**Kick-off: shoulder rehabilitation chair**

Companies that rent out therapy equipment want a powered chair that moves a patient's arm after shoulder surgery. It serves in clinics and homes, and goes to a new patient every few weeks. We plan 100 a year, at a middle price: rental income must repay it, but clinicians judge its fit and feel.

**Movement**
- Raise the arm from 40° to 160° from hanging, and rotate it 75° each way about its own length, both powered, at 2°/s or more.
- The plane of lifting is set by hand, from straight sideways to straight ahead.
- Move an arm of 5 kg; bear 128 N on the forearm support at rest and a 100 N pull on the hand grip.
- Fit shoulder joints 500 to 650 mm above the seat, and upper arms of 240 to 350 mm between joints.
- Serve either shoulder. Staff change sides, preferably without tools.

**Seating**
- Patients up to 175 kg; seat height 430 to 550 mm; backrest reclining at least 10°.
- The free arm's rest bears 500 N, the backrest 400 N.

**Safety and supply**
- The arm stays where it is if power fails. The patient can stop the chair with the free hand, and it backs off when the patient resists.
- IEC 60601-1, including standing on a 10° slope. 230 V, 60 W, standard C13 cord.
- Surfaces withstand wiping with disinfectant.

**Handling**
- One person wheels it through a 700 mm doorway; loose units may be lifted off first. Mass up to 35 kg.

We have the usual means of a medical furniture maker: woodworking and upholstery, machining, welding, sheet and tube work, and assembly. Suppliers offer castings, mouldings, printed plastics, extrusions, coatings, electronics and standard drive parts.

---

**Where the axes must lie**

1. **Load cases.** The worst lift has the splint drawn right out and level and the elbow in its last hole, 54° open from square, with the forearm's middle 367 + 120 + (177 + 101) × sin 54° − 132 × cos 54° = 634 mm from the shoulder; the 132 mm is how far crank and offset link set the forearm back along drive B's axis. The arm asks 5 × 9.81 × 0.634 = 31 N m. The splint's own weight brings this to about 60 N m, an estimate to be tested. At rest, 128 × 0.634 = 81 N m plus the splint gives about 110 N m.

2. **One upright pivot under each shoulder.** A tower beside the chair would need aligning at every session and a base of its own. Instead, an L-shaped side arm swings about an upright 175 mm from the chair's middle, so changing the lifting plane leaves the shoulder where it is. One arm carries the splint, the other the armrest. Both posts take the same 25 mm square column, so the two can change places.

3. **Lift drive beside the shoulder, rotation drive beyond the elbow.** A ring round the upper arm would rotate it too, but a painful arm would have to be threaded through. Drive B instead reaches 177 mm back in from an elbow pivot 170 mm outboard. With the elbow square, its axis passes 7 mm from the shoulder. It swings with the elbow setting, so rotation is done with the elbow square.

**Moving slowly, and holding without power**

4. **Worm drive.** A linear actuator loses leverage over 140° of swing: at each end only sin 20° = 0.34 of its lever remains, so for the same torque its force nearly triples. A planetary gear alone would need a brake. A single-start worm with a 5.1° lead angle locks at rest.

5. **Gearing.** A 24 V, 20 W motor with a 246:1 gearbox drives a 29-tooth bronze wheel. Speed is 3,000 / (246 × 29) = 0.42 rpm, or 2.5°/s. Torque is 6 × 29 × 0.42 efficiency = 73 N m, against 65 rated and 70 peak. Drive B needs 5 × 9.81 × 0.101 = 5 N m for the arm, plus splint weight and joint stiffness. It is rated 20 N m and, but for its cam and one cable socket, uses the same pieces, which doubles their batch.

6. **Bearings.** On the right arm, with the elbow square and the forearm pointing inward, the load on it lies 150 + 7 + 101 = 258 mm inboard of drive A's front bearing. From 128 N there, the rear bearing, 40.5 mm away, takes 128 × 258 / 40.5 = 815 N, besides its share of splint weight and tooth force. The worm is pushed endways with 70 / 0.029 = 2.4 kN at peak, and with 110 / 0.029 = 3.8 kN at rest under 128 N, so it runs in a double-row angular contact bearing.

7. **Feeling resistance.** Behind a self-locking worm, motor current doesn't show the load on a lowering stroke. Strain gauges on two opposite faces of each housing's 21.3 mm stub measure output torque; paired, they cancel the stub's twist. The controller reverses on a set difference. Limit switches break the motor leads, and dowels stop the cams behind them.

**Fitting one splint to many arms**

8. **Adjustment by hand.** The lifting plane has 16 holes, 8° apart. Levers clamp the column and two flat-oval telescopes, with 120 mm of travel at the upper arm and 90 mm at the forearm. An offset link with 40 face teeth at each end sets the forearm in 9° steps; one wing knob locks both.

9. **Arm structure.** Just past the shoulder link's tang, the 40 × 20 × 2 aluminium tube bears about 88 N m: 88,000 / 1,072 mm³ = 82 MPa. The shoulder link is 7075-T6; the crank is plated S355. A 100 N pull on the extended grip bends its 18 × 8 mm web with 100 × 0.35 = 35 N m, or 182 MPa, which would leave stainless little margin.

**A chair that carries an overhung arm**

10. **Frame.** Welded S235 tube needs only jigs. The side arm is twisted by the lifting moment, so it is a closed 30 × 30 × 2 tube: 110,000 / (2 × 776 × 2) = 35 MPa. Two horns carry the seat's front. With all 1,720 N on their screws, each root bears 860 × 0.14 = 120 N m, or 66 MPa. The runners spread rearward against the splint's weight.

11. **Pads.** Plywood, foam and wipeable artificial leather (vinyl cloth). With 500 N on the far end of the armrest, its stem sees 500 × 0.186 = 93 N m along the pad and 14 N m across it, together 90 MPa. The pivot below takes 500 × 0.276 = 138 N m.

**Mains under the seat, 24 V at the arm**

12. **Supply and cables.** An earthed steel box holds a medical 24 V supply and the main board. One cable rises to drive A, and a second loops on to drive B with slack for the telescope. A coiled lead serves the hand controller, whose stop key sits in the stop relay's coil circuit.

**Making 100 a year**

- Frame, column and arm tubes: sawn, drilled or bent; flat faces and simple copes suit the welding.
- Index plate, cams, lugs, link plate, crank, box: laser-cut, the last two then bent, so outlines cost no tooling. Only the accurate holes and teeth are machined.
- Gear carriers, link and clamps: milled from solid. Shafts, caps, hubs and pins: turned.
- Drive covers and controller shells: sintered PA12; moulds would not be repaid. Walls are 2.4 and 2.2 mm.
- Bought: gear motors, worm pairs, bearings, plungers, levers, wheels, supply, inlet and connectors.

**Assembly and service**

1. Weld and coat the frame and side arms. Press in the bushes, lower the arms onto their pins, and fit index plates and clamps.
2. Upholster the pads. Fit seat, control box and backrest.
3. Build each drive: output shaft and cap, then worm, motor, switches, sensor board and covers.
4. Join drive A to its column, then link, telescope, elbow and drive B. Build the forearm rest aside and fix it with the crank's one screw.
5. Plug in, set the zeros, calibrate the gauges with a weight, and test stop, reversal and earth.

Each drive's rear cover comes off with four screws and exposes the sensor board. The box's tray lowers from beneath.

**Check against the brief**

- Lift: met; 35° to 175°.
- Rotation: met from 60° of lift upward, 90° each way with the elbow square; missed inward below that. Does the buyer need it there?
- Lifting plane: met with the backrest upright, 10° behind sideways to 110° forward; missed when it is reclined.
- Speed: 2.5°/s by gearing; to be tested under load.
- 5 kg moved, 128 N at rest, 100 N on the grip: to be tested with a patient seated; missed by the empty chair, which tips sooner with the splint sideways and right out. At 128 N two places are doubtful. Drive A's worm wheel is bought for 80 N m but must hold about 110 at rest, so its static strength has to be worked out with the supplier. For the offset link's teeth, it has to be worked out whether the wing knob's pull keeps them engaged.
- Shoulder height: met; 464 to 704 mm above the seat, with at least 75 mm of column still below the clamp's top.
- Upper arms: met with the elbow square; the splint then fits about 235 to 355 mm. With a shoulder link 35 mm shorter it would fit about 200 to 320 mm, 30 mm short of the longest.
- Either shoulder: met, but not tool-free; turning the crank over takes a 6 mm key.
- Seat 485 mm, recline 15°: met, for resting only. Patient, armrest and backrest loads: to be tested.
- Holding without power, stop and reversal: provided; to be tested.
- 230 V, 60 W: motors limited to 0.90 A × 24 V = 22 W, electronics about 3 W; met by calculation. C13 cord: met; the box has a C14 inlet.
- IEC 60601-1, 10° slope, disinfectant: to be tested.
- Doorway: met; 631 mm across the runners with splint and armrest off and the side arms swung back. One-person wheeling: to be tested.
- Mass: estimated at 27 to 30 kg; to be weighed.
- Price: not costed.

Trade-offs, and what must change:
- Empty, with the splint sideways and right out, the chair tips at roughly 60 N on the tray. Nobody may lean on it, and it is swung in when left. A wider foot would obstruct the floor, so each runner needs a pull-out foot, with a switch that stops the drives without it. Its reach has to be worked out for 128 N, and for the empty chair on the 10° slope.
- With its knee 64 mm from the lift axis, the shoulder link would close to about 8 mm from the column. The knee therefore lies 35 mm further out, and lift ends at 35°, so that the dowel, 4.4° further on, stops the link above 30°: 8 + 35 × sin 30° = 25 mm, a finger's gap in ISO 13854. But the link still passes the ends of drive A's plugs at about 6 mm, without a guard, and only slow motion and reversal protect fingers there. The plugs must leave its path. Where they can go has to be worked out, as the gear carrier fills the drum on the side away from the link.
- The elbow has four holes, from square to 54° open. Even with the telescope shut, the third, at 36°, puts the patient's elbow 367 + 177 × sin 36° − 132 × cos 36° = 364 mm from the shoulder, so it and the fourth fit hardly anybody. Two more, up to straight, would fit hardly anybody either, and would let the splint reach 367 + 120 + 177 + 101 = 765 mm, against 634, which takes more than drive A's rated 65 N m. No switch senses the elbow's hole; the therapist sets it. A switch must let drive B run only in the square hole. Its place and its lead have to be worked out.
- Below 60° of lift, a forearm turned inward would meet the body. There the controller turns it no further inward than its middle position, and it stops a lowering stroke at 60° until the forearm is back in the middle. For this it reads both angle sensors. The therapist keys in which arm is fitted, as inward is the other way round on the left, and the controller checks this by which way the forearm's weight turns drive B. With the arm ahead, the middle position is to be tested on stout patients.
- With the backrest reclined, drive A meets it in the first 14° of the lifting plane. In every plane the shoulder then lies up to (485 + 650 − 500) × sin 15° = 164 mm behind its pivot, so a switch must keep both drives off until the backrest is upright. Its place and its lead to the control box have to be worked out.

**A splint that outreaches its chair's feet**

The model that follows doesn't yet have the pull-out feet, the switches at feet, elbow and backrest, or a new place for drive A's plugs. All of them hold up release.

design.py (build123d, millimetres) builds the pieces and their assembly, and ends with product, the parts list, where each made piece names the folder of its shop programs. Its other words: bodies: what moves as one, the first standing still; joins: how the copies of a body hold; joints: a tree, each at 0 in the pose drawn; stops: copies that meet at the end of a range; couples: gears, screws, belts and cables; followers: pushed along until they touch; cables: drawn only; order: each copy with the way it comes from, and how far; show: about six seconds of the product at work; in_place: wound, tied or threaded where it sits; carries: the load of its use; yearly: how many are made in a year; spec: the ratings, loads, sizes and flows of such a product; drives: what moves each axis; tools: tool points with their payload. Part 1 of 4:

FILE: design.py
"""Shoulder rehabilitation chair: a two-motor passive motion splint on a chair with two swinging side arms."""

import functools
import math

from build123d import *


PIVOT_X = 175  # each side arm swings about an upright under the shoulder
SWING = 177  # pivot to post
SHOULDER_Z = 1048  # lift axis above the floor
UPPER_ARM = 367  # lift axis to the elbow pivot
OUTBOARD = 170  # the upper arm tube runs this far outside the arm
REACH_BACK = SWING  # and drive B reaches back in: with the elbow square, its axis passes 7 mm from the shoulder
PLANE, REST_PLANE = 70, 94  # lifting plane of splint and armrest, forward of straight sideways
PLANE_RANGE, PLANE_STEP = (-10, 110), 8
LIFT, LIFT_RANGE = 86, (35, 175)  # from hanging
ELBOW, ELBOW_RANGE, ELBOW_STEP = 36, (0, 54), 18  # opened from a right angle; drive B swings with it, so the shoulder is rotated with the elbow square
ROTATION, ROTATION_RANGE = -2, (-90, 90)
DROOP = 7  # the elbow arm slopes down to bring drive B's axis into the plane of the upper arm
OFFSET_TILT, RAIL_LEAN = 9, 18  # in steps of one of the offset link's face teeth

# Threads: pitch and clearance hole
PITCH = {2: 0.4, 2.5: 0.45, 3: 0.5, 4: 0.7, 5: 0.8, 6: 1, 8: 1.25, 10: 1.5}
CLEAR = {2.5: 2.7, 3: 3.4, 4: 4.5, 5: 5.5, 6: 6.6, 8: 9, 10: 11}

# Chair frame
LEG_D, LEG_WALL, LEG_X, LEG_Y, LEG_BEND = 30, 2, 223, -362, 130
COPE_LAND = 6  # a coped tube starts this far from the axis that it meets
CAP_SKIN, CAP_END, CAP_DEEP = 2, 4, 10
RUNNER_Z = LEG_D / 2 + CAP_SKIN
RUNNER_FRONT = -391
RUNNER_NOSE, RUNNER_TAIL, RUNNER_SPLAY = 90, 575, 7.5  # the runners spread rearward, against the weight of the splint
FRAME_TOP = 436
TUBE, TUBE_WALL, TUBE_R, LIGHT_WALL = 30, 2, 4, 1.5
INNER = 25  # slides in the 30 mm tube
RAIL_Z = FRAME_TOP - TUBE / 2
CROSS_Y, CROSS_LENGTH, FLOOR_LENGTH = -155, 2 * LEG_X + LEG_D + 6, 620
RAIL_X, RAIL_REAR = 85, 75
RAIL_FRONT = CROSS_Y + TUBE / 2
HORN_L, HORN_SCREW = 170, 140  # two horns carry the seat's front, in line with the rails
HORN_ROOT = CROSS_Y - TUBE / 2
SEAT_SCREW_Y, ACCESS_HOLE = (-100, 30), 11.5  # a screw's head passes the tube's far wall
LID_SCREW_Y, LID_PILOT = (-133, -60), 3.5
BEAM, BEAM_TOP, BEAM_LENGTH = 40, 348, 420
REAR_LEG_Y, REAR_LEG_RAKE = 58, 27
FLOOR_CROSS_Z = RUNNER_Z + LEG_D / 2 + TUBE / 2
REAR_LEG_RISE = FRAME_TOP - TUBE - FLOOR_CROSS_Z - TUBE / 2
FLOOR_CROSS_Y = REAR_LEG_Y + REAR_LEG_RISE * math.tan(math.radians(REAR_LEG_RAKE))
LUG_X, LUG_T, WHEEL_D, WHEEL_W, WHEEL_HUB, AXLE_D, AXLE_L = 146, 4, 75, 32, 38, 12, 40
WHEEL_Y, WHEEL_Z = FLOOR_CROSS_Y + 60, 39  # the wheels meet the floor when the chair is tipped back

# Backrest
SPINE_W, SPINE_D, SPINE_Y, SPINE_FOOT, SPINE_TOP = 40, 20, 133, 384, 880
HINGE_Z, BACK_TILT, BACK_STEP, CHEEK_T, CHEEK_PLAY = 500, (-5, 15), 5, 4, 0.5
LOCK_ARM, LOCK_PIN, LOCK_HOLE, STOP_ARM, BOLT_HOLE = 100, 6, 6.1, 50, 8.3  # the pin and the stop bolt lie so far below the hinge
BACK_Z, BACK_SCREW_PITCH = 750, 220

# Upholstery: width at the front, width at the rear, length, front and rear corner radius, height, edge radius
SEAT = (506, 456, 483, 125, 60, 49, 24)
BACK = (320, 290, 380, 60, 80, 43, 20)
ARMREST = (152, 136, 316, 34, 34, 40, 18)
SEAT_Y = -156
BOARD_T, VINYL, WRAP, INSERT_PILOT = 12, 1, 18, 8
ARMREST_Z, ARMREST_X, ARMREST_Y, ARMREST_SCREW_PITCH, ARMREST_PLATE_T = 730, 27, 28, 130, 4

# Side arm and its pivot
ARM_Z, POST_TOP, POST_CAP_T = 395, 672, 3
POST_FOOT = ARM_Z - TUBE / 2
PIN_D, PIN_COLLAR, PIN_FLATS = 25, 4, 18
BUSH_OD, BUSH_L, BUSH_FLANGE, BUSH_T = 32, 20, 39, 3.5
HUB_D, HUB_L = 42, 57
HUB_Z = BEAM_TOP + PIN_COLLAR + BUSH_T
INDEX_Z, INDEX_T, INDEX_R = HUB_Z + HUB_L + BUSH_T + 0.3, 10, 65
INDEX_PIN, INDEX_HOLE, INDEX_DEEP = 6, 6.4, 7
PLUNGER_Z = INDEX_Z + INDEX_T / 2
BLOCK_W, BLOCK_L, BLOCK_H, BLOCK_X = 20, 15, 22, INDEX_R + 0.5
PIN_SEAT, PIN_TOP = INDEX_Z - BEAM_TOP, INDEX_Z - BEAM_TOP + INDEX_T - 0.4
PIN_STEPS = [(PIN_D - 0.1, -BEAM - 3, 0), (36, 0, PIN_COLLAR), (PIN_D - 0.04, PIN_COLLAR, PIN_TOP)]
PIN_BORE = (16, 60)  # lightening hole from below
HUB_STEPS, HUB_BORE = [(HUB_D, 0, HUB_L)], [(BUSH_OD, 0, HUB_L)]

# Post clamp
CLAMP_Z, CLAMP_H, CLAMP_W, CLAMP_BACK, CLAMP_NOSE, CLAMP_PLAY, CLAMP_SLIT = 643, 55, 42, 21, 39, 0.4, 2
CLAMP_JAW = 49  # a cross slit this deep lets the lever close the upper jaws alone
CLAMP_LEVER, CLAMP_SCREW = (20.5, 41), (26, 13)  # x, z
STEM_FOOT = 482

# Drive housing: x along the tail, y toward the worm, z along the output
DRUM_R, DRUM_FACE_R, DRUM_HALF, DRUM_BELT, DRUM_EDGE = 60.5, 58.5, 35, 20, 5
TAIL_END, TAIL_LOW, TAIL_HIGH, TAIL_HALF, TAIL_CORNER, TAIL_EDGE = 156, 19, 60, 28, 12, 9
BAND_W, WALL, LAP, LAP_T, LAP_PLAY = 13, 2.4, 2, 1.1, 0.2
COVER_SCREW_R, COVER_BOSS, COVER_SEAT = 48, 9, 31
INDEX_MARK_R, INDEX_MARK = 24, (7, 1.2, 0.5)  # the arm is level when the shoulder link lies square to this mark
COVER_SCREWS = [(COVER_SCREW_R * c, COVER_SCREW_R * s) for c, s in ((1, 0), (0, 1), (-1, 0), (0, -1))]
SOCKET_ANGLES, SOCKET_Z, SOCKET_HOLE, SOCKET_WALL = (305, 332), -21, 12.2, 4.5

# Drive gearing
MODULE, TEETH, WORM_D, WORM_Y, PRESSURE_ANGLE, BACKLASH = 2, 29, 22.4, 40, 20, 0.15  # worm and centres to DIN 3976; the lead is 5.1 degrees
LEAD, WHEEL_PITCH_R, DEDENDUM = math.pi * MODULE, MODULE * TEETH / 2, 1.2 * MODULE
WORM_OD, WORM_ROOT, WORM_ROOT_W, WORM_HALF, WORM_HUB, WORM_EDGE = WORM_D + 2 * MODULE, WORM_D - 2 * DEDENDUM, 1.4, 11, 16, 0.4
WORM_COLLAR, WORM_KEY, WORM_KEY_L, WORM_KEY_Z, WORM_KEY_DEEP, WORM_KEYWAY_R = (14, 2), 3, 16, 12, 1.8, 6.4  # DIN 6885
CARRIER_REAR, CARRIER_FRONT, CARRIER_TOP, CARRIER_FLAT, MOTOR_X, CARRIER_CORNER = -20, 20, 57, 54, 52, 5.2
CHAMBER_D, CHAMBER_FLOOR, LIP_D = 65, -9.5, 38
STUB, STUB_END, STUB_SEAT, STUB_RUN_OUT, STUB_SCREWS = 21.3, 102, 62, 1.4, (74, 92)
SIZED_PLAY = 0.1  # of a stub or tang in the end of its tube, which is broached to size
MAIN_BEARING, REAR_BEARING, WORM_BEARING, TAIL_BUSH = (30, 47, 9), (25, 42, 9), (10, 30, 14), (8, 12, 10)  # bore, outside, width: 6906, 6905, 3200
K5, LEAD_IN = 0.01, 0.5  # oversize of a bearing's seat, and the chamfer at a bore's mouth
REAR_BEARING_Z, FRONT_BEARING_Z = CHAMBER_FLOOR - REAR_BEARING[2], 22
WORM_BEARING_X, WORM_ROOM, WORM_ROOM_END, TAIL_BUSH_X = 23, 27, -14, -25
WORM_NUT_X, WORM_NUT, WORM_NUT_PITCH, WORM_RELIEF = WORM_BEARING_X + WORM_BEARING[2], (10, 18, 4), 0.75, 2  # KM0: thread, outside, width
WORM_STUB_X, WORM_STUB, CROSS_PIN_X, CROSS_PIN = WORM_NUT_X + WORM_NUT[2], 9, 45, 3
COUPLING_X, COUPLING_D, COUPLING_L, COUPLING_BORE = WORM_STUB_X + 0.5, 15, 16.5, 7.5
WORM_STEPS = [(TAIL_BUSH[0] - 0.03, TAIL_BUSH_X, -WORM_HALF - WORM_COLLAR[1]), (WORM_COLLAR[0], -WORM_HALF - WORM_COLLAR[1], -WORM_HALF),
              (WORM_BEARING[0] + K5, -WORM_HALF, WORM_NUT_X - WORM_RELIEF), (WORM_STUB - 0.2, WORM_NUT_X - WORM_RELIEF, WORM_NUT_X),
              (WORM_NUT[0], WORM_NUT_X, WORM_STUB_X - LEAD_IN), (WORM_NUT[0], WORM_STUB_X - LEAD_IN, WORM_STUB_X, WORM_STUB), (WORM_STUB, WORM_STUB_X, COUPLING_X + COUPLING_BORE - 0.5)]
MOTOR_D, MOTOR_L, MOTOR_BOSS, MOTOR_PCD, MOTOR_SHAFT, MOTOR_FLAT, MOTOR_SHAFT_L = 32, 89, 16, 26, 8, 7, 11
PLATE_T, PLATE_W, PLATE_H = 8, 2 * (CARRIER_TOP - WORM_Y), 38
PLATE_X = MOTOR_X + 0.4  # the sleeve stands proud, so that the plate always clamps the worm's bearing through it
PLATE_SCREWS = [(a * 11, b * 15.7) for a in (-1, 1) for b in (-1, 1)]
MOTOR_SCREWS = [(a * MOTOR_PCD / 8 ** 0.5, b * MOTOR_PCD / 8 ** 0.5) for a in (-1, 1) for b in (-1, 1)]
SLEEVE_STEPS, SLEEVE_BORE = [(WORM_BEARING[1] - 0.08, 0, PLATE_X - WORM_NUT_X)], [(24, 0, PLATE_X - WORM_NUT_X)]
COUPLING_STEPS = [(COUPLING_D, 0, COUPLING_L)]
HUB_END, CAM_Z, CAM_T, CAM_SEAT, CAM_SQUARE, END_FLOAT = 18, -24.5, 4, 24.6, 19, 0.2
OUTPUT_Z = DRUM_HALF + 1.5
SHAFT_STEPS = [(CAM_SEAT, CAM_Z, REAR_BEARING_Z), (REAR_BEARING[0] + K5, REAR_BEARING_Z, HUB_END), (34, HUB_END, FRONT_BEARING_Z), (MAIN_BEARING[0] + K5, FRONT_BEARING_Z, OUTPUT_Z)]
OUTPUT_PCD, OUTPUT_THREAD, CRANK_THREAD = 21, 9, 14  # four M5 hold the shoulder link, and an M8 in the middle the crank
OUTPUT_SCREWS = [(a * OUTPUT_PCD / 8 ** 0.5, b * OUTPUT_PCD / 8 ** 0.5) for a in (-1, 1) for b in (-1, 1)]
DRIVE_PINS, DRIVE_PIN, DRIVE_PIN_L, DRIVE_PIN_DEEP, DRIVE_PIN_HOLE = [(10.5, 0), (-9.5, 0)], 5, 16, 9, 5.03  # they carry the torque; set unevenly, so that a lever points one way only
KEY, KEY_H, KEY_L, KEY_Z, KEY_DEEP, KEYWAY_R = 8, 7, 25, 4, 4, 15.8
KEY_SEAT, WORM_KEY_SEAT = KEY - 0.02, WORM_KEY - 0.02  # DIN 6885, P9
WHEEL_OD, FACE_W, WHEEL_BOSS, WHEEL_HUB_D = 63.6, 18, 30, 40
CAP_FLANGE_Z, CAP_TOP, CAP_SCREW_R = 24, 32.4, 39
CAP_STEPS = [(CHAMBER_D - 0.04, 17, CARRIER_FRONT), (86, CARRIER_FRONT, CAP_FLANGE_Z), (55, CAP_FLANGE_Z, CAP_TOP)]
CAP_LIP_Z = FRONT_BEARING_Z + MAIN_BEARING[2] + END_FLOAT
CAP_BORE = [(MAIN_BEARING[1], CAP_STEPS[0][1], CAP_LIP_Z), (42, CAP_LIP_Z, CAP_TOP)]
CAP_SCREW_ANGLES = (30, 150, 270)

# Ends of travel, and the sensors of angle and torque
CAM_R, CAM_FOOT_R, CAM_HUB_R = 30, 26.5, 17
CAM_MARGIN, CAM_RAMP = 11, 6  # degrees from the cam's end to the stop pin's centre at the range's end, and of the ramp behind it
STOP_PIN, STOP_PIN_L, STOP_PIN_Y = 6, 14, 26
M6_OVER, DOWEL_UNDER = 0.008, 0.02  # a dowel pin is ground m6, and its hole is reamed undersize
SWITCH_R, SWITCH_ANGLE, SWITCH_HOLES, SWITCH_T = 37.3, 24, 6.5, 5.8
# A switch trips with its lever 8.5 above its holes, give or take 1.2. Its plate is slid until it does so 1.5 degrees past the range's end:
# the lever then has 0.9 to go at the range's end, and is 0.65 further in when the cam meets the stop pin, after 4.4 degrees
SWITCH_PLATE, SWITCH_PLATE_AT, SWITCH_PLATE_T, SWITCH_SET, SWITCH_PLAY = (23, 14), (-5, 3), 3, 1.5, 0.3
SWITCH_CLAMP, SWITCH_CLAMP_DEEP = (-11.5, 4.5), 6  # the screw in the plate's slot, and its thread in the carrier
GAUGE, GAUGE_X = (6, 15, 0.3), 55.3  # strain gauges on the root of the stub, which bears all of the output's torque; on two opposite faces, so that its twist cancels
MAGNET_D, MAGNET_T, MAGNET_Z, HOLDER_D, HOLDER_DEEP = 6, 2.5, CAM_Z - 1, 14, 6.5  # the holder keeps the magnet 4 mm from steel all round
HOLDER_STEPS = [(24, MAGNET_Z, CAM_Z), (HOLDER_D + 0.05, CAM_Z, CAM_Z + HOLDER_DEEP - 0.5)]
SENSOR_GAP, SENSOR_T, SENSOR_POSTS = 8, 1.6, [(-35, 11), (35, 11), (-20, -31), (20, -31)]
SENSOR_OUTLINE = [(-25, 30), (-39, 16), (-39, -16), (-22, -37), (22, -37), (39, -16), (39, 16), (25, 30)]  # it covers the cam, and the leads lie on its far side

# Shoulder link and the two flat-oval telescopes
LINK_T, LINK_H, LINK_TAIL, LINK_KNEE, LINK_END, TANG_L = 10, 26, 22, 99, 113, 34  # the knee stays a finger's gap from the column
LINK_X = SWING - OUTPUT_Z - LINK_T
LINK_SCREWS = (8, 24)  # from the tube's end
LINK_SINK = (9, 5.2)  # counterbores, which sink the heads on the patient's side
OVAL, OVAL_INNER, OVAL_WALL = (40, 20), (35, 15), 2
TANG, TANG_SOCKET = (36.1, 16.1), TANG_L + 3  # bedded in epoxy as well as screwed, so that it can't rock and spread the tube's mouth
UPPER_TUBE_L, UPPER_SLIDE_L, GRIP_SLIDE_L, FOREARM_RAIL_L = 171, 168, 187, 215
SLIDE_IN, SLIDE_TRAVEL = (136, 126), ((0, 120), (-4, 86))  # of upper arm and forearm: the length of a slide inside its tube, and how far it moves
SLIDER_W, SLIDER_LOW, SLIDER_HIGH, SLIDER_BACK, SLIDER_NOSE, SLIDER_R, SLIDER_PLAY = 50, -20, 14, 26, 28, 6, 0.3
SLIDER_SCREW_Y, SLIDE_LEVER_Y, SLOT_W, GROOVE_DEEP = -13, 17, 6.4, 3  # from the tube's mouth; the lever's stud runs in the slide's slot

# Elbow
TONGUE_LOW, TONGUE_T, TONGUE_NECK, TONGUE_R = -19.5, 12, 12, 16
TONGUE_L = UPPER_ARM - LINK_END - UPPER_TUBE_L - UPPER_SLIDE_L + SLIDE_IN[0]  # slide's end to the pivot
ELBOW_PIN_R, ELBOW_HOLE, ELBOW_STOP_R, ELBOW_STOP, ELBOW_BORE, ELBOW_SHANK, ELBOW_PLAY = 27, 5.3, 36.5, 4, 18, 16, 0.03
ELBOW_WASHER, PILOT_DEEP, KNUCKLE_THREAD = (16.2, 30, 0.5), 12, 17  # the bolt's shank goes on into the knuckle, so that its thread isn't bent
SECTOR_Z, SECTOR_T, SECTOR_R, SECTOR_EAR = TONGUE_LOW + TONGUE_T + ELBOW_WASHER[2], 4, 34, 38
KNUCKLE_D, KNUCKLE_H, KNUCKLE_FLAT = 32, 40, 10
KNUCKLE_Z = SECTOR_Z + SECTOR_T
KNUCKLE_STEPS = [(KNUCKLE_D, 0, KNUCKLE_H)]
BOLT_HEAD_Z = TONGUE_LOW - ELBOW_WASHER[2] - ELBOW_PLAY - KNUCKLE_Z  # screwed in until the thrust washers nip, and locked by a set screw
BOLT_STEPS = [(30, BOLT_HEAD_Z - 8, BOLT_HEAD_Z), (ELBOW_SHANK - 0.03, BOLT_HEAD_Z, PILOT_DEEP - 1), (7.7, PILOT_DEEP - 1, PILOT_DEEP + 2), (10, PILOT_DEEP + 2, PILOT_DEEP + 14)]
BOLT_FLATS = 27
ELBOW_ARM_L = (REACH_BACK - KNUCKLE_FLAT) / math.cos(math.radians(DROOP)) - STUB_SEAT

# Crank and offset link
CRANK_T, CRANK_BEND, CRANK_REACH, CRANK_HUB_R, CRANK_STRIP, CRANK_LEG, EYE_R = 8, 10, 74, 18, (-3, 15), 21, 13
EYE_DOWN, EYE_BACK, STUD_SQUARE = 59, 21, 12
PIN_SLOT, LOCK_WASHER = (6, 5.05), (8.7, 13.5, 2.5)  # one drive pin lies in a slot, so that their pitch doesn't matter
STUD_TIGHT, BROACH_STOCK = 0.05, 0.6  # the studs' squares are pressed into broached holes
OFFSET_L, OFFSET_W, LOCK_PLATE_T, LINK_PLATE_T, STANDOFF_L, STUD_D = 86, 29, 10, 8, 23, 18
FACE_TEETH, TOOTH_ANGLE, COLLAR_D, COLLAR_T, PLATE_GAP, LOCK_TRAVEL = 40, 60, 24, 4, 0.6, 2  # Hirth teeth on the studs' collars and in the link plate
TOOTH_SLOPE = math.tan(math.pi / 2 / FACE_TEETH) / math.tan(math.radians(TOOTH_ANGLE / 2))  # of roots and tips, from the pitch plane
TOOTH_HALF = TOOTH_SLOPE * COLLAR_D / 2
LINK_PLATE_Z = STANDOFF_L + LOCK_PLATE_T + PLATE_GAP
PITCH_Z, COLLAR_Z = LINK_PLATE_Z + TOOTH_HALF, LINK_PLATE_Z - COLLAR_T
COLLAR_SINK = (COLLAR_D + 0.5, COLLAR_T - PLATE_GAP)  # in the lock plate
STUD_RECESS, STUD_SEAT_Z, STUD_THREAD = 14, PITCH_Z - 0.6, 14
STUD_STEPS = [(STUD_D - 0.05, 0.2 - CRANK_T, COLLAR_Z), (COLLAR_D, COLLAR_Z, PITCH_Z + TOOTH_HALF)]
PIVOT_SHOULDER, PIVOT_HEAD, PIVOT_THREAD = (8, 5), (13, 3.1), 9  # DIN 923 M6 x 5
PIVOT_HOLE, PIVOT_SINK = PIVOT_SHOULDER[0] + 0.1, 14
PIVOT_FLOOR = STUD_SEAT_Z + PIVOT_SHOULDER[1] - LOCK_TRAVEL - LINK_PLATE_Z
STUD_CAP_STEPS, STUD_CAP_SINK = [(20, 0, 4)], 13.6
BACK_RING_STEPS, BACK_RING_BORE = [(28, 0, 4)], [(STUD_STEPS[0][0] - 0.09, 0, 4)]
WING_STUD = 20

# Forearm rest: x toward the hand from drive B's axis, z up from the second pivot
RAIL_REAR_X, RAIL_H = 28, 46
SADDLE_X, SADDLE_L, SADDLE_W, SADDLE_T, RAIL_LUG_T = 58, 110, 30, 10, 12
PERCH_X, PERCH_L, PERCH_W, PERCH_T, PERCH_SCREWS = 29, 144, 25, 8, (6, 138)
TRAY_X, TRAY_L, TRAY_T, TRAY_FLAT, TRAY_R, TRAY_ANGLE = 24, 166, 2, 28, 38, 45
TRAY_Z = RAIL_H + OVAL[1] / 2 + PERCH_T
CUFF_T, CUFF_CORNER, CUFF_WALL, CUFF_FLAPS = 5, 12, 22, ((18, 94), (112, 168))
CUFF_Z = TRAY_Z + TRAY_T + TRAY_R  # middle of the cuff's round sides
TAPE = (40, 25, 1.5)  # two pairs of hook and loop hold the cuff in the tray, and it peels out for washing
CUFF_R = TRAY_R - 2 * TAPE[2]
CUFF_HALF = TRAY_FLAT / 2 + CUFF_R
STRAP_X, STRAP_W, STRAP_T, STRAP_R, STRAP_FOLD, STRAP_TAIL = (62, 140), 38, 2, 30, 2, 68
STRAP_CHANNEL = (STRAP_W + 2, STRAP_T + 0.5)  # each strap passes under the tray, through a channel in the perch
RING_WIRE, RING_LOW, RING_HIGH, LAP_GAP, LAP_ANGLE = 3, 5, 18, 0.1, 30
GRIP_D, GRIP_WAIST, GRIP_L, GRIP_H, GRIP_STEM_D, GRIP_STEM_BACK = 36, 30, 84, 31, 12, 19
GRIP_END_R, GRIP_SOCKET, GRIP_PIN, GRIP_FIT = 8, 8, 4, 0.1  # the stem reaches this far past the grip's axis, where it is pinned

# Hand controller: x from the handle to the head, z out of the face
HEAD_L, HEAD_W, HEAD_LOW, HEAD_HIGH, HEAD_EDGE, HEAD_CORNERS = 98, 84, -22, 16, 10, (24, 14)
HANDLE_L, HANDLE_W, HANDLE_LOW, HANDLE_HIGH, HANDLE_EDGE, HANDLE_DROP = 84, 54, -17, 15, 6, 9
SHELL, SHELL_SPLIT = 2.2, 2
HANDSET_BOARD, HANDSET_BOARD_X, HANDSET_BOARD_Z, BOARD_PCB_T = (68, 68), 52, 3, 1.6
HANDSET_SCREWS = [(x, y) for x in (23, 81) for y in (-29, 29)]
HANDLE_SCREW_X, STOP_KEY_X, STOP_KEY_D = -70, -40, 16
DISPLAY, DISPLAY_X, KEYPAD, KEYPAD_X = (40, 48, 7.2), 62, (24, 50, 0.8), 27
WINDOW, LENS, LENS_T, GASKET_T = (36, 44), (42, 50), 1, 3  # the glass lies 2 mm under the shell, and only the foam gasket touches it
BUZZER_AT = (40, 24)
LEAD_X, USB_X, PORT_Z, PORT_WALL, LEAD_D, RELIEF_HOLE, USB_PORT = 62, 35, -5.5, 1.5, 5, (10, 9), (13, 7)

# Control box
BOX_W, BOX_L, BOX_H, BOX_Y, BOX_T, BOX_R, BOX_LIP, BOX_PLAY = 200, 196, 50, -128, 1, 1, 18, 0.2
BOX_Z = FRAME_TOP - TUBE - BOX_H
BOX_SCREW_X, BOX_SCREW_Z, PORT_H = 45, 11, 26
SUPPLY_AT, SUPPLY_HOLES = (32, -44), (66, 44)
MAIN_BOARD, MAIN_BOARD_AT, MAIN_HOLES, MAIN_GAP = (120, 70), (0, 45), (110, 60), 8
INLET_Y, INLET_CUT, BOX_SOCKET_Y = -52, (47.5, 27.5), 45
EARTH_AT, LID_EARTH_AT = [(x, -12) for x in (-64, -48, -80)], (-55, 22)  # a stud for each earth wire: the inlet's, the supply's and the lid's
CLINCH_HOLE, STANDOFF_HOLE = 5.4, 4.2

LOW, HIGH = (Align.CENTER, Align.CENTER, Align.MIN), (Align.CENTER, Align.CENTER, Align.MAX)


def polar(r, angle):
    return r * math.cos(math.radians(angle)), r * math.sin(math.radians(angle))


def at(origin, z=(0, 0, 1), x=None):
    """A place, by where the piece's origin, z axis and x axis lie."""
    return Plane(origin, x_dir=x, z_dir=z).location


def contour(steps, edge=0.5, bore=False):
    """(r, z) along turned steps (d, from, to, and the far d of a cone), with every standing edge chamfered."""
    way, points = -1 if bore else 1, []
    radii = [(s[0] / 2, s[-1] / 2 if len(s) > 3 else s[0] / 2) for s in steps]
    for k, (step, (r0, r1)) in enumerate(zip(steps, radii)):
        before = way * (r0 - radii[k - 1][1]) if k else 99
        after = way * (r1 - radii[k + 1][0]) if k + 1 < len(steps) else 99
        points += [(r0 - way * edge, step[1]), (r0, step[1] + edge)] if 0 < edge < before else [(r0, step[1])]
        points += [(r1, step[2] - edge), (r1 - way * edge, step[2])] if 0 < edge < after else [(r1, step[2])]
    return [p for k, p in enumerate(points) if not k or math.dist(p, points[k - 1]) > 1e-6]


def half_section(steps, bore=None, edge=0.5):
    inside = contour(bore, edge, True) if bore else [(0, steps[0][1]), (0, steps[-1][2])]
    with BuildSketch(Plane.XZ) as section:
        Polygon(*contour(steps, edge), *inside[::-1], align=None)
    return section.sketch


def corner(sketch, *points):
    """The corners of a sketch that lie nearest to these points."""
    return [min(sketch.vertices(), key=lambda v: math.dist((v.X, v.Y), p)) for p in points]


def mouths(part, axis):
    """The edges where a bore leaves a block at both ends."""
    faces = part.faces().sort_by(axis)
    return [edge for face in (faces[0], faces[-1]) for wire in face.inner_wires() for edge in wire.edges()]


def tube_section(w, h, wall, r=TUBE_R):
    with BuildSketch() as section:
        RectangleRounded(w, h, r)
        RectangleRounded(w - 2 * wall, h - 2 * wall, r - wall, mode=Mode.SUBTRACT)
    return section.sketch


def oval(size, grow=0):
    with BuildSketch() as section:
        SlotOverall(size[0] + grow, size[1] + grow)
    return section.sketch


def oval_section(size):
    with BuildSketch() as section:
        add(oval(size))
        add(oval(size, -2 * OVAL_WALL), mode=Mode.SUBTRACT)
    return section.sketch


@functools.cache
def tapped(m, depth):
    """A blind thread below z = 0, with three pitches of core hole under it."""
    with BuildPart() as hole:
        Cylinder(m / 2, depth, align=HIGH)
        Cylinder(round(m - PITCH[m] + 0.001, 1) / 2, depth + 3 * PITCH[m], align=HIGH)
    return hole.part


def strip(start, heading, moves, t):
    """The section of a bent strip. Its face runs from start through moves, each a length or (radius, angle), and it is t thick to the left."""
    p, way = Vector(start), Vector(polar(1, heading))
    with BuildSketch() as section:
        for move in moves:
            left = way.rotate(Axis.Z, 90)
            if isinstance(move, tuple):
                centre = p + left * math.copysign(move[0], move[1])
                swung = lambda q, share: centre + (q - centre).rotate(Axis.Z, move[1] * share)
                with BuildLine():
                    face, back = (ThreePointArc(q, swung(q, 0.5), swung(q, 1)) for q in (p, p + left * t))
                    Line(face @ 0, back @ 0)
                    Line(face @ 1, back @ 1)
                make_face()
                p, way = swung(p, 1), way.rotate(Axis.Z, move[1])
            else:
                Polygon(*[(q.X, q.Y) for q in (p, p + way * move, p + way * move + left * t, p + left * t)], align=None)
                p += way * move
    return section.sketch


# ---------------------------------------------------------------- chair frame
RUNNER_END = Pos(0, 0, RUNNER_NOSE) * Rot(0, RUNNER_SPLAY, 0) * Pos(0, 0, RUNNER_TAIL)


def make_runner():
    with BuildPart() as runner:
        with BuildLine(Plane.XZ):
            FilletPolyline((0, 0), (0, RUNNER_NOSE), (RUNNER_END.position.X, RUNNER_END.position.Z), radius=LEG_BEND)
        with BuildSketch():
            Circle(LEG_D / 2)
            Circle(LEG_D / 2 - LIGHT_WALL, mode=Mode.SUBTRACT)
        sweep()
    return runner.part


LEG_RISE, LEG_RUN = RAIL_Z - RUNNER_Z, CROSS_Y - TUBE / 2 - LEG_Y


def make_front_leg():
    with BuildPart() as leg:
        with BuildLine(Plane.YZ):
            FilletPolyline((0, COPE_LAND), (0, LEG_RISE), (LEG_RUN, LEG_RISE), radius=LEG_BEND)
        with BuildSketch(Plane.XY.offset(COPE_LAND)):
            Circle(LEG_D / 2)
            Circle(LEG_D / 2 - LEG_WALL, mode=Mode.SUBTRACT)
        sweep()
        Cylinder(LEG_D / 2, 2 * LEG_D, rotation=(90, 0, 0), mode=Mode.SUBTRACT)  # coped onto the runner
    return leg.part


def make_cross_tube():
    with BuildPart() as tube:
        extrude(tube_section(TUBE, TUBE, LIGHT_WALL), CROSS_LENGTH)
    return tube.part


def make_floor_tube():
    with BuildPart() as tube:
        extrude(tube_section(TUBE, TUBE, LIGHT_WALL), FLOOR_LENGTH)
    return tube.part


def make_seat_rail():
    with BuildPart() as rail:
        extrude(tube_section(TUBE, TUBE, TUBE_WALL), RAIL_REAR - RAIL_FRONT)
        with Locations(*[at((0, 0, y - RAIL_FRONT), (0, 1, 0)) for y in SEAT_SCREW_Y]):
            Hole(CLEAR[6] / 2)
            Cylinder(ACCESS_HOLE / 2, TUBE, align=HIGH, mode=Mode.SUBTRACT)
        with Locations(*[at((0, 0, y - RAIL_FRONT), (0, 1, 0)) for y in LID_SCREW_Y]):
            Cylinder(LID_PILOT / 2, TUBE, align=HIGH, mode=Mode.SUBTRACT)
    return rail.part


def make_seat_horn():
    with BuildPart() as horn:
        extrude(tube_section(TUBE, TUBE, TUBE_WALL), HORN_L)
        with Locations(at((0, 0, HORN_SCREW), (0, 1, 0))):
            Hole(CLEAR[6] / 2)
            Cylinder(ACCESS_HOLE / 2, TUBE, align=HIGH, mode=Mode.SUBTRACT)
    return horn.part


def make_rear_tie():
    with BuildPart() as tie:
        extrude(tube_section(TUBE, TUBE, TUBE_WALL), 2 * RAIL_X - TUBE)
    return tie.part


def make_hanger():
    with BuildPart() as hanger:
        extrude(tube_section(TUBE, TUBE, TUBE_WALL), FRAME_TOP - TUBE - BEAM_TOP)
    return hanger.part


def make_pivot_beam():
    with BuildPart() as beam:
        extrude(tube_section(BEAM, BEAM, TUBE_WALL), BEAM_LENGTH / 2, both=True)
        with Locations(*[at((0, 0, s * PIVOT_X), (0, 1, 0)) for s in (-1, 1)]):
            Hole(PIN_D / 2)
    return beam.part


REAR_LEG_L = REAR_LEG_RISE / math.cos(math.radians(REAR_LEG_RAKE))


def make_rear_leg():
    with BuildPart() as leg:
        extrude(tube_section(INNER, INNER, LIGHT_WALL), REAR_LEG_L / 2 + INNER, both=True)
        for s, keep in ((-1, Keep.TOP), (1, Keep.BOTTOM)):
            split(bisect_by=Plane(Pos(0, 0, s * REAR_LEG_L / 2) * Rot(0, -REAR_LEG_RAKE, 0)), keep=keep)
    return leg.part


BACK_HOLES = [polar(LOCK_ARM, 270 - tilt) for tilt in range(BACK_TILT[0], BACK_TILT[1] + 1, BACK_STEP)]


def cheek_outline():  # x rearward and y up from the hinge
    front, under, top, foot = RAIL_REAR - SPINE_Y, FRAME_TOP - TUBE - HINGE_Z, FRAME_TOP - 2 - HINGE_Z, -LOCK_ARM - 11
    rounded = [(front - 24, foot), (20, foot), (20, 16), (-16, 16), (front + 22, top)]
    with BuildSketch() as outline:
        Polygon((front - 24, under), *rounded, (front, top), (front, under), align=None)
        fillet(corner(outline, *rounded), 10)
        with BuildLine():  # the stop bolt rides in this slot
            path = CenterArc((0, 0), STOP_ARM, 270 - BACK_TILT[1], BACK_TILT[1] - BACK_TILT[0])
        SlotArc(path, BOLT_HOLE + 0.3, mode=Mode.SUBTRACT)
    return outline.sketch


def make_hinge_cheek():
    with BuildPart() as cheek:
        extrude(cheek_outline(), CHEEK_T)
        Hole(BOLT_HOLE / 2)
        with Locations(*BACK_HOLES):
            Hole(LOCK_HOLE / 2)
    return cheek.part


def make_wheel_lug():  # x rearward and y up from the axle
    front, middle = FLOOR_CROSS_Y + TUBE / 2 - WHEEL_Y, FLOOR_CROSS_Z - WHEEL_Z
    with BuildPart() as lug:
        with BuildSketch() as outline:
            Polygon((front, middle - 11), (-14, -14), (14, -14), (14, 14), (front, middle + 11), align=None)
            fillet(corner(outline, (14, -14), (14, 14)), 12)
            Circle(10.2 / 2, mode=Mode.SUBTRACT)
        extrude(amount=LUG_T)
    return lug.part


def make_pivot_pin():
    with BuildPart() as pin:
        revolve(half_section(PIN_STEPS), Axis.Z)
        with Locations(*[(0, s * (PIN_FLATS / 2 + 5), PIN_SEAT) for s in (-1, 1)]):
            Box(PIN_D + 2, 10, INDEX_T, align=LOW, mode=Mode.SUBTRACT)
        with Locations((0, 0, PIN_TOP)):
            add(tapped(8, 16), mode=Mode.SUBTRACT)
        with Locations((0, 0, PIN_STEPS[0][1])):
            Cylinder(PIN_BORE[0] / 2, PIN_BORE[1], align=LOW, mode=Mode.SUBTRACT)
    return pin.part


INDEX_ANGLES = [plane - 90 for plane in range(PLANE_RANGE[0], PLANE_RANGE[1] + 1, PLANE_STEP)]


def index_outline():
    first, last, side = INDEX_ANGLES[0], INDEX_ANGLES[-1], BLOCK_W / 2
    with BuildSketch() as outline:
        Circle(INDEX_R)
        Polygon((0, 0), *[polar(100, first - 19 + k * (last - first + 38) / 4) for k in range(5)], align=None, mode=Mode.INTERSECT)
        for angle, s in ((first, -1), (last, 1)):  # ears that stop the plunger's block
            with Locations(Rot(0, 0, angle) * Pos(38, s * (side + 7))):
                RectangleRounded(76, 14, 3)
        Circle(32)
        with BuildLine():
            path = CenterArc((0, 0), 38, first + 16, last - first - 32)
        SlotArc(path, 20, mode=Mode.SUBTRACT)
        with BuildSketch(mode=Mode.SUBTRACT):
            Circle(PIN_D / 2 + 0.1)
            Rectangle(PIN_D + 2, PIN_FLATS + 0.2, mode=Mode.INTERSECT)
    return outline.sketch


def make_index_plate():
    with BuildPart() as plate:
        extrude(index_outline(), INDEX_T / 2, both=True)
        with Locations(*[at((*polar(INDEX_R - INDEX_DEEP, a), 0), (*polar(1, a), 0)) for a in INDEX_ANGLES]):
            Cylinder(INDEX_HOLE / 2, INDEX_DEEP + 1, align=LOW, mode=Mode.SUBTRACT)
    return plate.part


# ---------------------------------------------------------------- side arms
def make_hub():
    with BuildPart() as hub:
        revolve(half_section(HUB_STEPS, HUB_BORE), Axis.Z)
    return hub.part


ARM_START = 16


def make_side_arm():  # z from the pivot outward, y up
    with BuildPart() as arm:
        extrude(Pos(0, 0, ARM_START) * tube_section(TUBE, TUBE, TUBE_WALL), SWING - TUBE / 2 - ARM_START)
        Cylinder(HUB_D / 2, 2 * TUBE, rotation=(90, 0, 0), mode=Mode.SUBTRACT)
    return arm.part


def make_post():
    with BuildPart() as post:
        extrude(tube_section(TUBE, TUBE, TUBE_WALL), POST_TOP - POST_FOOT)
    return post.part


def make_post_cap():
    with BuildPart() as cap:
        with BuildSketch():
            RectangleRounded(TUBE - 2 * TUBE_WALL - 0.2, TUBE - 2 * TUBE_WALL - 0.2, 2)
            Circle(2.5, mode=Mode.SUBTRACT)  # drain
        extrude(amount=POST_CAP_T)
    return cap.part


def make_plunger_block():
    with BuildPart() as block:
        Box(BLOCK_L, BLOCK_W, BLOCK_H, align=LOW)
        with Locations(at((0, 0, PLUNGER_Z - ARM_Z - TUBE / 2), (1, 0, 0))):
            Hole(12 / 2)
    return block.part


def clamp_outline():
    with BuildSketch() as outline:
        with Locations(((CLAMP_NOSE - CLAMP_BACK) / 2, 0)):
            RectangleRounded(CLAMP_NOSE + CLAMP_BACK, CLAMP_W, 3)
    return outline.sketch


def clamp_bore(size):
    with BuildSketch() as bore:
        RectangleRounded(size + CLAMP_PLAY, size + CLAMP_PLAY, TUBE_R)
    return bore.sketch


def make_post_clamp():
    with BuildPart() as clamp:
        extrude(clamp_outline(), CLAMP_H)
        extrude(clamp_bore(TUBE), POST_TOP - CLAMP_Z, mode=Mode.SUBTRACT)
        extrude(clamp_bore(INNER), CLAMP_H, mode=Mode.SUBTRACT)
        chamfer(mouths(clamp, Axis.Z), LEAD_IN)
        Box(CLAMP_NOSE + 1, CLAMP_SLIT, CLAMP_H, align=(Align.MIN, Align.CENTER, Align.MIN), mode=Mode.SUBTRACT)
        with Locations((CLAMP_NOSE, 0, POST_TOP - CLAMP_Z)):
            Box(2 * CLAMP_JAW, CLAMP_W, CLAMP_SLIT, align=LOW, mode=Mode.SUBTRACT)
        for (x, z), m, way in ((CLAMP_LEVER, 6, -1), (CLAMP_SCREW, 5, 1)):
            with Locations(at((x, 0, z), (0, way, 0))):
                Hole(m / 2)
                Cylinder(CLEAR[m] / 2, CLAMP_W, align=LOW, mode=Mode.SUBTRACT)
    return clamp.part


COLUMN_L = SHOULDER_Z - STUB_SEAT - STEM_FOOT
STUB_SOCKET = STUB_END - STUB_SEAT + 3


def stub_section(play=0):
    with BuildSketch() as section:
        RectangleRounded(STUB + play, STUB + play, TUBE_R - TUBE_WALL)
    return section.sketch


def make_drive_column():
    with BuildPart() as column:
        extrude(tube_section(INNER, INNER, TUBE_WALL), COLUMN_L)
        extrude(Pos(0, 0, COLUMN_L) * stub_section(SIZED_PLAY), -STUB_SOCKET, mode=Mode.SUBTRACT)
        with Locations(*[at((0, 0, COLUMN_L + STUB_SEAT - x), (1, 0, 0)) for x in STUB_SCREWS]):
            Cylinder(CLEAR[6] / 2, INNER, align=LOW, mode=Mode.SUBTRACT)
    return column.part


def make_armrest_stem():
    with BuildPart() as stem:
        extrude(tube_section(INNER, INNER, TUBE_WALL), ARMREST_Z - ARMREST_PLATE_T - STEM_FOOT)
    return stem.part


ARMREST_SCREWS = [(0, s * ARMREST_SCREW_PITCH / 2) for s in (-1, 1)]


def make_armrest_plate():
    with BuildPart() as plate:
        with BuildSketch():
            RectangleRounded(86, ARMREST_SCREW_PITCH + 26, 16)
            with Locations(*ARMREST_SCREWS):
                Circle(CLEAR[6] / 2, mode=Mode.SUBTRACT)
        extrude(amount=ARMREST_PLATE_T)
    return plate.part


SPINE_HOLES = [BACK_Z + s * BACK_SCREW_PITCH / 2 - SPINE_FOOT for s in (-1, 1)]
SPINE_PINS = [(HINGE_Z - below - SPINE_FOOT, d) for below, d in ((0, BOLT_HOLE), (STOP_ARM, BOLT_HOLE), (LOCK_ARM, LOCK_HOLE))]


def make_back_column():
    with BuildPart() as column:
        extrude(tube_section(SPINE_W, SPINE_D, TUBE_WALL), SPINE_TOP - SPINE_FOOT)
        with Locations(*[at((0, 0, z), (0, 1, 0)) for z in SPINE_HOLES]):
            Hole(CLEAR[6] / 2)
            Cylinder(ACCESS_HOLE / 2, SPINE_D, align=LOW, mode=Mode.SUBTRACT)
        for z, d in SPINE_PINS:
            with Locations(at((0, 0, z), (1, 0, 0))):
                Hole(d / 2)
    return column.part


# ---------------------------------------------------------------- upholstery: board, foam, and vinyl wrapped under the board
SEAT_SCREWS = [(s * RAIL_X, y - SEAT_Y) for s in (-1, 1) for y in (HORN_ROOT - HORN_SCREW, *SEAT_SCREW_Y)]
BACK_SCREWS = [(0, s * BACK_SCREW_PITCH / 2) for s in (-1, 1)]


def pad_outline(pad, inset=0):
    front, rear, length, front_r, rear_r = pad[:5]
    with BuildSketch() as outline:
        Polygon((-front / 2, -length / 2), (front / 2, -length / 2), (rear / 2, length / 2), (-rear / 2, length / 2), align=None)
        fillet(outline.vertices().group_by(Axis.Y)[0], front_r)
        fillet(outline.vertices().group_by(Axis.Y)[-1], rear_r)
        if inset:
            offset(amount=-inset, mode=Mode.REPLACE)
    return outline.sketch


def cushion(pad, inset, bottom):
    with BuildPart() as body:
        extrude(Pos(0, 0, bottom) * pad_outline(pad, inset), pad[5] - inset - bottom)
        fillet(body.faces().sort_by(Axis.Z)[-1].edges(), pad[6] - inset)
    return body.part


def pad_board(pad, screws):
    with BuildPart() as board:
        extrude(Pos(0, 0, VINYL) * pad_outline(pad, VINYL), BOARD_T - VINYL)
        extrude(pad_outline(pad, WRAP + 1), VINYL)  # the vinyl lies in the rebate round this
        with Locations(*screws):
            Hole(INSERT_PILOT / 2)
    return board.part


def pad_foam(pad):  # slab foam, bevelled so that the vinyl draws its edge round
    with BuildPart() as foam:
        extrude(Pos(0, 0, BOARD_T) * pad_outline(pad, VINYL), pad[5] - VINYL - BOARD_T)
        chamfer(foam.faces().sort_by(Axis.Z)[-1].edges(), pad[6] - VINYL)
    return foam.part


def pad_cover(pad):
    with BuildPart() as cover:
        add(cushion(pad, 0, 0))
        fillet(cover.faces().sort_by(Axis.Z)[0].edges(), VINYL)
        add(cushion(pad, VINYL, VINYL), mode=Mode.SUBTRACT)
        extrude(pad_outline(pad, WRAP), VINYL, mode=Mode.SUBTRACT)
    return cover.part


def make_seat_board():
    return pad_board(SEAT, SEAT_SCREWS)


def make_seat_foam():
    return pad_foam(SEAT)


def make_seat_cover():
    return pad_cover(SEAT)


def make_back_board():
    return pad_board(BACK, BACK_SCREWS)


def make_back_foam():
    return pad_foam(BACK)


def make_back_cover():
    return pad_cover(BACK)


def make_armrest_board():
    return pad_board(ARMREST, ARMREST_SCREWS)


def make_armrest_foam():
    return pad_foam(ARMREST)


def make_armrest_cover():
    return pad_cover(ARMREST)


# ---------------------------------------------------------------- drive housing
def tail_outline(inset):
    with BuildSketch() as outline:
        Polygon((0, TAIL_LOW + inset), (TAIL_END - inset, TAIL_LOW + inset), (TAIL_END - inset, TAIL_HIGH - inset), (0, TAIL_HIGH - inset), align=None)
        fillet(outline.vertices().group_by(Axis.X)[-1], TAIL_CORNER - inset)
    return outline.sketch


def housing_outline(inset=0):
    with BuildSketch() as outline:
        Circle(DRUM_R - inset)
        add(tail_outline(inset))
    return outline.sketch


@functools.cache
def housing_half(inset):
    """Drum and tail above the band; inset by the wall, it is the room inside."""
    rim, top = (DRUM_FACE_R - inset, DRUM_HALF - inset), TAIL_HALF - inset
    with BuildPart() as tail:
        extrude(Pos(0, 0, BAND_W / 2) * tail_outline(inset), top - BAND_W / 2)
        fillet([e for e in tail.faces().sort_by(Axis.Z)[-1].edges() if e.center().X > 1], TAIL_EDGE - inset)
    with BuildPart() as half:
        with BuildSketch(Plane.XZ) as section:
            Polygon((0, BAND_W / 2), (DRUM_R - inset, BAND_W / 2), (DRUM_R - inset, DRUM_BELT), rim, (0, rim[1]), align=None)
            fillet(corner(section, rim), DRUM_EDGE - inset)
        revolve(axis=Axis.Z)
        add(tail.part)
    return half.part


def stub_notch():
    with BuildPart() as notch:
        with Locations((DRUM_R, 0, 0)):
            Box(14, STUB + 3, STUB + 1)
    return notch.part


def cover_shell(boss_foot):
    with BuildPart() as cover:
        add(housing_half(0))
        add(housing_half(WALL), mode=Mode.SUBTRACT)
        extrude(Pos(0, 0, BAND_W / 2) * housing_outline(LAP_T), LAP + LAP_PLAY, mode=Mode.SUBTRACT)
        add(stub_notch(), mode=Mode.SUBTRACT)
        with Locations(*[(x, y, boss_foot) for x, y in COVER_SCREWS]):
            Cylinder(COVER_BOSS / 2, DRUM_HALF - 1 - boss_foot, align=LOW)
            Cylinder(CLEAR[3] / 2, DRUM_HALF, align=LOW, mode=Mode.SUBTRACT)
        with Locations(*[(x, y, COVER_SEAT) for x, y in COVER_SCREWS]):
            Cylinder(3.2, DRUM_HALF, align=LOW, mode=Mode.SUBTRACT)
    return cover.part


def make_output_cover():
    with BuildPart() as cover:
        add(cover_shell(CARRIER_FRONT))
        Hole(MAIN_BEARING[0] / 2 + 0.5)
        with Locations((-INDEX_MARK_R, 0, DRUM_HALF)):
            Box(*INDEX_MARK, align=HIGH, mode=Mode.SUBTRACT)
    return cover.part


def socket_seat(angle):
    return at((*polar(DRUM_R, angle), SOCKET_Z), (*polar(1, angle), 0), (0, 0, 1))


def make_rear_cover():
    with BuildPart() as cover:
        add(mirror(cover_shell(-CARRIER_REAR), Plane.XY, mode=Mode.PRIVATE))
        with Locations(*[socket_seat(a) * Pos(0, 0, 0.2) for a in SOCKET_ANGLES]):
            Cylinder(9, SOCKET_WALL, align=HIGH)
            Cylinder(SOCKET_HOLE / 2, 2 * SOCKET_WALL + 1, mode=Mode.SUBTRACT)
    return cover.part


def make_band():
    with BuildPart() as band:
        extrude(housing_outline(), BAND_W / 2, both=True)
        extrude(housing_outline(LAP_T + LAP_PLAY), BAND_W / 2 + LAP, both=True)
        extrude(housing_outline(WALL), BAND_W, both=True, mode=Mode.SUBTRACT)
        add(stub_notch(), mode=Mode.SUBTRACT)
    return band.part


# ---------------------------------------------------------------- drive gearing
CAP_SCREWS = [polar(CAP_SCREW_R, a) for a in CAP_SCREW_ANGLES]

SWITCH_SIDES = Rot(0, 0, -SWITCH_ANGLE) * Pos(0, SWITCH_R, 0) * Rot(0, 0, 180), Rot(0, 0, SWITCH_ANGLE) * Pos(0, SWITCH_R, 0) * Rot(0, 180, 180)
SWITCHES = [Pos(0, 0, CARRIER_REAR - SWITCH_T / 2) * side * Pos(0, 0, -SWITCH_T / 2) for side in SWITCH_SIDES]
SWITCH_PLATES = [Pos(0, 0, CARRIER_REAR + SWITCH_PLATE_T / 2) * side for side in SWITCH_SIDES]
SWITCH_TAPS = [(s * SWITCH_HOLES / 2, 0) for s in (-1, 1)]
SWITCH_SCREWS, SWITCH_CLAMPS = ([tuple((side * Pos(x, y, 0)).position)[:2] for side in SWITCH_SIDES for x, y in points] for points in (SWITCH_TAPS, [SWITCH_CLAMP]))


def switch_plate_outline():
    with BuildSketch() as outline:
        with Locations(SWITCH_PLATE_AT):
            RectangleRounded(*SWITCH_PLATE, 3)
        with Locations(SWITCH_CLAMP):
            SlotCenterToCenter(2 * SWITCH_SET, CLEAR[3], rotation=90, mode=Mode.SUBTRACT)
    return outline.sketch


def switch_pocket():
    """It guides the plate toward the cam and away from it."""
    with BuildSketch() as pocket:
        with Locations(SWITCH_PLATE_AT):
            RectangleRounded(SWITCH_PLATE[0] + SWITCH_PLAY, SWITCH_PLATE[1] + 2 * SWITCH_SET, 3)
    return pocket.sketch


def make_switch_plate():
    with BuildPart() as plate:
        extrude(switch_plate_outline(), SWITCH_PLATE_T / 2, both=True)
        with Locations(*SWITCH_TAPS):
            Hole(2 / 2)
    return plate.part


def carrier_outline(with_stub):
    flat, half, shoulder = CARRIER_FLAT, STUB / 2, polar(CARRIER_TOP, 120)
    convex = [(-flat, 7), (-flat, -7), (-7, -flat), (7, -flat)]
    with BuildSketch() as outline:
        with BuildLine():
            ThreePointArc((0, CARRIER_TOP), polar(CARRIER_TOP, 105), shoulder)
            Polyline(shoulder, *convex, (MOTOR_X, MOTOR_X - flat - 7), (MOTOR_X, CARRIER_TOP), (0, CARRIER_TOP))
        make_face()
        fillet(corner(outline, shoulder, *convex), 8)
        if with_stub:
            with Locations((STUB_END / 2, 0)):
                Rectangle(STUB_END, STUB)
            fillet(corner(outline, (MOTOR_X, half), (flat + 7 - half, -half)), CARRIER_CORNER)
    return outline.sketch


def make_gear_carrier():
    worm_axis = lambda x: at((x, WORM_Y, 0), (1, 0, 0))
    with BuildPart() as carrier:
        extrude(carrier_outline(True), STUB / 2, both=True)
        extrude(Pos(0, 0, CARRIER_REAR) * carrier_outline(False), CARRIER_FRONT - CARRIER_REAR)
        for d, floor in ((CHAMBER_D, CHAMBER_FLOOR), (REAR_BEARING[1], REAR_BEARING_Z), (LIP_D, CARRIER_REAR)):
            with Locations((0, 0, floor)):
                Cylinder(d / 2, CARRIER_FRONT - floor, align=LOW, mode=Mode.SUBTRACT)
        for d, end in ((WORM_BEARING[1], WORM_BEARING_X), (WORM_ROOM, WORM_ROOM_END), (TAIL_BUSH[1], -CARRIER_FLAT)):
            with Locations(worm_axis(end)):
                Cylinder(d / 2, MOTOR_X - end, align=LOW, mode=Mode.SUBTRACT)
        for d, mouth in ((CHAMBER_D, Pos(0, 0, CARRIER_FRONT)), (REAR_BEARING[1], Pos(0, 0, CHAMBER_FLOOR)), (WORM_BEARING[1], worm_axis(MOTOR_X))):
            with Locations(mouth):
                Cone(d / 2, d / 2 + LEAD_IN, LEAD_IN, align=HIGH, mode=Mode.SUBTRACT)
        with Locations(*[at((MOTOR_X, WORM_Y + y, z), (1, 0, 0)) for y, z in PLATE_SCREWS]):
            add(tapped(3, 9), mode=Mode.SUBTRACT)
        with Locations(*[(x, y, CARRIER_FRONT) for x, y in CAP_SCREWS]):
            add(tapped(4, 9.5), mode=Mode.SUBTRACT)
        with Locations(*[at((x, y, z), (0, 0, z)) for x, y in COVER_SCREWS for z in (CARRIER_FRONT, CARRIER_REAR)]):
            add(tapped(3, 6), mode=Mode.SUBTRACT)
        for place in SWITCH_PLATES:
            extrude(place * switch_pocket(), SWITCH_PLATE_T / 2, both=True, mode=Mode.SUBTRACT)
        for m, depth, level, points in ((2.5, 7, CARRIER_REAR, SENSOR_POSTS), (3, SWITCH_CLAMP_DEEP, CARRIER_REAR + SWITCH_PLATE_T, SWITCH_CLAMPS)):
            with Locations(*[at((x, y, level), (0, 0, -1)) for x, y in points]):
                add(tapped(m, depth), mode=Mode.SUBTRACT)
        with Locations((0, STOP_PIN_Y, CARRIER_REAR)):
            Cylinder((STOP_PIN - DOWEL_UNDER) / 2, CHAMBER_FLOOR - CARRIER_REAR, align=LOW, mode=Mode.SUBTRACT)
        with Locations(*[(x, 0) for x in STUB_SCREWS]):
            Hole(6 / 2)
        with BuildSketch(Plane.YZ.offset(STUB_END)):  # the stub's corners clear the inside of its tube
            Rectangle(STUB + 2, STUB + 2)
            add(stub_section(), mode=Mode.SUBTRACT)
        extrude(amount=STUB_SEAT - STUB_RUN_OUT - STUB_END, mode=Mode.SUBTRACT)
        chamfer(carrier.faces().sort_by(Axis.X)[-1].edges(), LEAD_IN)
    return carrier.part


def make_bearing_cap():
    with BuildPart() as cap:
        revolve(half_section(CAP_STEPS, CAP_BORE, 0.4), Axis.Z)
        with Locations(*[(x, y, CAP_FLANGE_Z) for x, y in CAP_SCREWS]):
            Hole(CLEAR[4] / 2)
    return cap.part


def make_output_shaft():
    with BuildPart() as shaft:
        revolve(half_section(SHAFT_STEPS), Axis.Z)
        with BuildSketch(Plane.XY.offset(CAM_Z)):
            Circle(CAM_SEAT)
            Rectangle(CAM_SQUARE, CAM_SQUARE, mode=Mode.SUBTRACT)
        extrude(amount=CAM_T, mode=Mode.SUBTRACT)
        with BuildSketch(Plane.YZ.offset(REAR_BEARING[0] / 2 - KEY_DEEP)):
            with Locations((0, KEY_Z)):
                SlotOverall(KEY_L, KEY_SEAT, rotation=90)
        extrude(amount=KEY, mode=Mode.SUBTRACT)
        for m, depth, points in ((8, CRANK_THREAD, [(0, 0)]), (5, OUTPUT_THREAD, OUTPUT_SCREWS)):
            with Locations(*[(x, y, OUTPUT_Z) for x, y in points]):
                add(tapped(m, depth), mode=Mode.SUBTRACT)
        with Locations(*[(x, y, OUTPUT_Z) for x, y in DRIVE_PINS]):
            Cylinder((DRIVE_PIN - DOWEL_UNDER) / 2, DRIVE_PIN_DEEP + 1, align=HIGH, mode=Mode.SUBTRACT)
        with Locations((0, 0, CAM_Z)):
            Cylinder(HOLDER_D / 2, HOLDER_DEEP, align=LOW, mode=Mode.SUBTRACT)
    return shaft.part


def make_magnet_holder():  # its flange keeps the cam on
    with BuildPart() as holder:
        revolve(half_section(HOLDER_STEPS, edge=0.3), Axis.Z)
        with Locations((0, 0, MAGNET_Z)):
            Cylinder(MAGNET_D / 2 + 0.05, MAGNET_T, align=LOW, mode=Mode.SUBTRACT)
    return holder.part


WORM_KEY_FLOOR = at((WORM_BEARING[0] / 2 - WORM_KEY_DEEP, 0, WORM_KEY_Z), (1, 0, 0), (0, 0, 1))


def make_worm_shaft():  # its nut draws the bearing and the worm against the collar
    with BuildPart() as shaft:
        revolve(half_section(WORM_STEPS, edge=WORM_EDGE), Axis.Z)
        extrude(WORM_KEY_FLOOR * oval((WORM_KEY_L, WORM_KEY_SEAT)), WORM_KEY, mode=Mode.SUBTRACT)
        with Locations(at((0, 0, CROSS_PIN_X), (1, 0, 0))):
            Hole(CROSS_PIN / 2)
    return shaft.part


def motor_shaft_section(play=0):
    with BuildSketch() as section:
        Circle(MOTOR_SHAFT / 2 + play)
        with Locations((0, MOTOR_FLAT - MOTOR_SHAFT / 2 + play + 1)):
            Rectangle(MOTOR_SHAFT, 2, mode=Mode.SUBTRACT)
    return section.sketch


def make_coupling():
    with BuildPart() as coupling:
        revolve(half_section(COUPLING_STEPS), Axis.Z)
        Cylinder(WORM_STUB / 2 + 0.015, COUPLING_BORE, align=LOW, mode=Mode.SUBTRACT)
        extrude(motor_shaft_section(0.04), COUPLING_L, mode=Mode.SUBTRACT)
        with Locations(at((0, 0, CROSS_PIN_X - COUPLING_X), (1, 0, 0))):
            Hole(CROSS_PIN / 2)
    return coupling.part


def make_bearing_sleeve():
    with BuildPart() as sleeve:
        revolve(half_section(SLEEVE_STEPS, SLEEVE_BORE, 0.3), Axis.Z)
    return sleeve.part


def make_motor_plate():  # the motor lies on z = PLATE_T
    with BuildPart() as plate:
        with BuildSketch():
            RectangleRounded(PLATE_W, PLATE_H, 3)
            Circle(MOTOR_BOSS / 2 + 0.05, mode=Mode.SUBTRACT)
            with Locations(*PLATE_SCREWS):
                Circle(CLEAR[3] / 2, mode=Mode.SUBTRACT)
        extrude(amount=PLATE_T)
        with Locations(*[at((x, y, 0), (0, 0, -1)) for x, y in MOTOR_SCREWS]):
            CounterSinkHole(CLEAR[3] / 2, 3.5, counter_sink_angle=90)
    return plate.part


def limit_cam(travel, middle):
    """Just past each end of the travel a ramp trips a switch; then the face below the ramp meets the stop pin."""
    end = (360 - travel) / 2 - CAM_MARGIN
    sides = [[polar(r, middle + s * a) for r, a in ((CAM_R, end - CAM_RAMP), (CAM_FOOT_R, end))] for s in (-1, 1)]
    with BuildPart() as cam:
        with BuildSketch() as outline:
            with BuildLine():
                ThreePointArc(sides[0][0], polar(CAM_R, middle), sides[1][0])
                Polyline(*sides[1], (0, 0), *sides[0][::-1])
            make_face()
            fillet(corner(outline, *sides[0], *sides[1]), 1)
            Circle(CAM_HUB_R)
            with BuildSketch(mode=Mode.SUBTRACT):
                Circle(CAM_SEAT / 2 + 0.1)
                Rectangle(CAM_SQUARE + 0.2, CAM_SQUARE + 0.2, mode=Mode.INTERSECT)
        extrude(amount=CAM_T)
    return cam.part
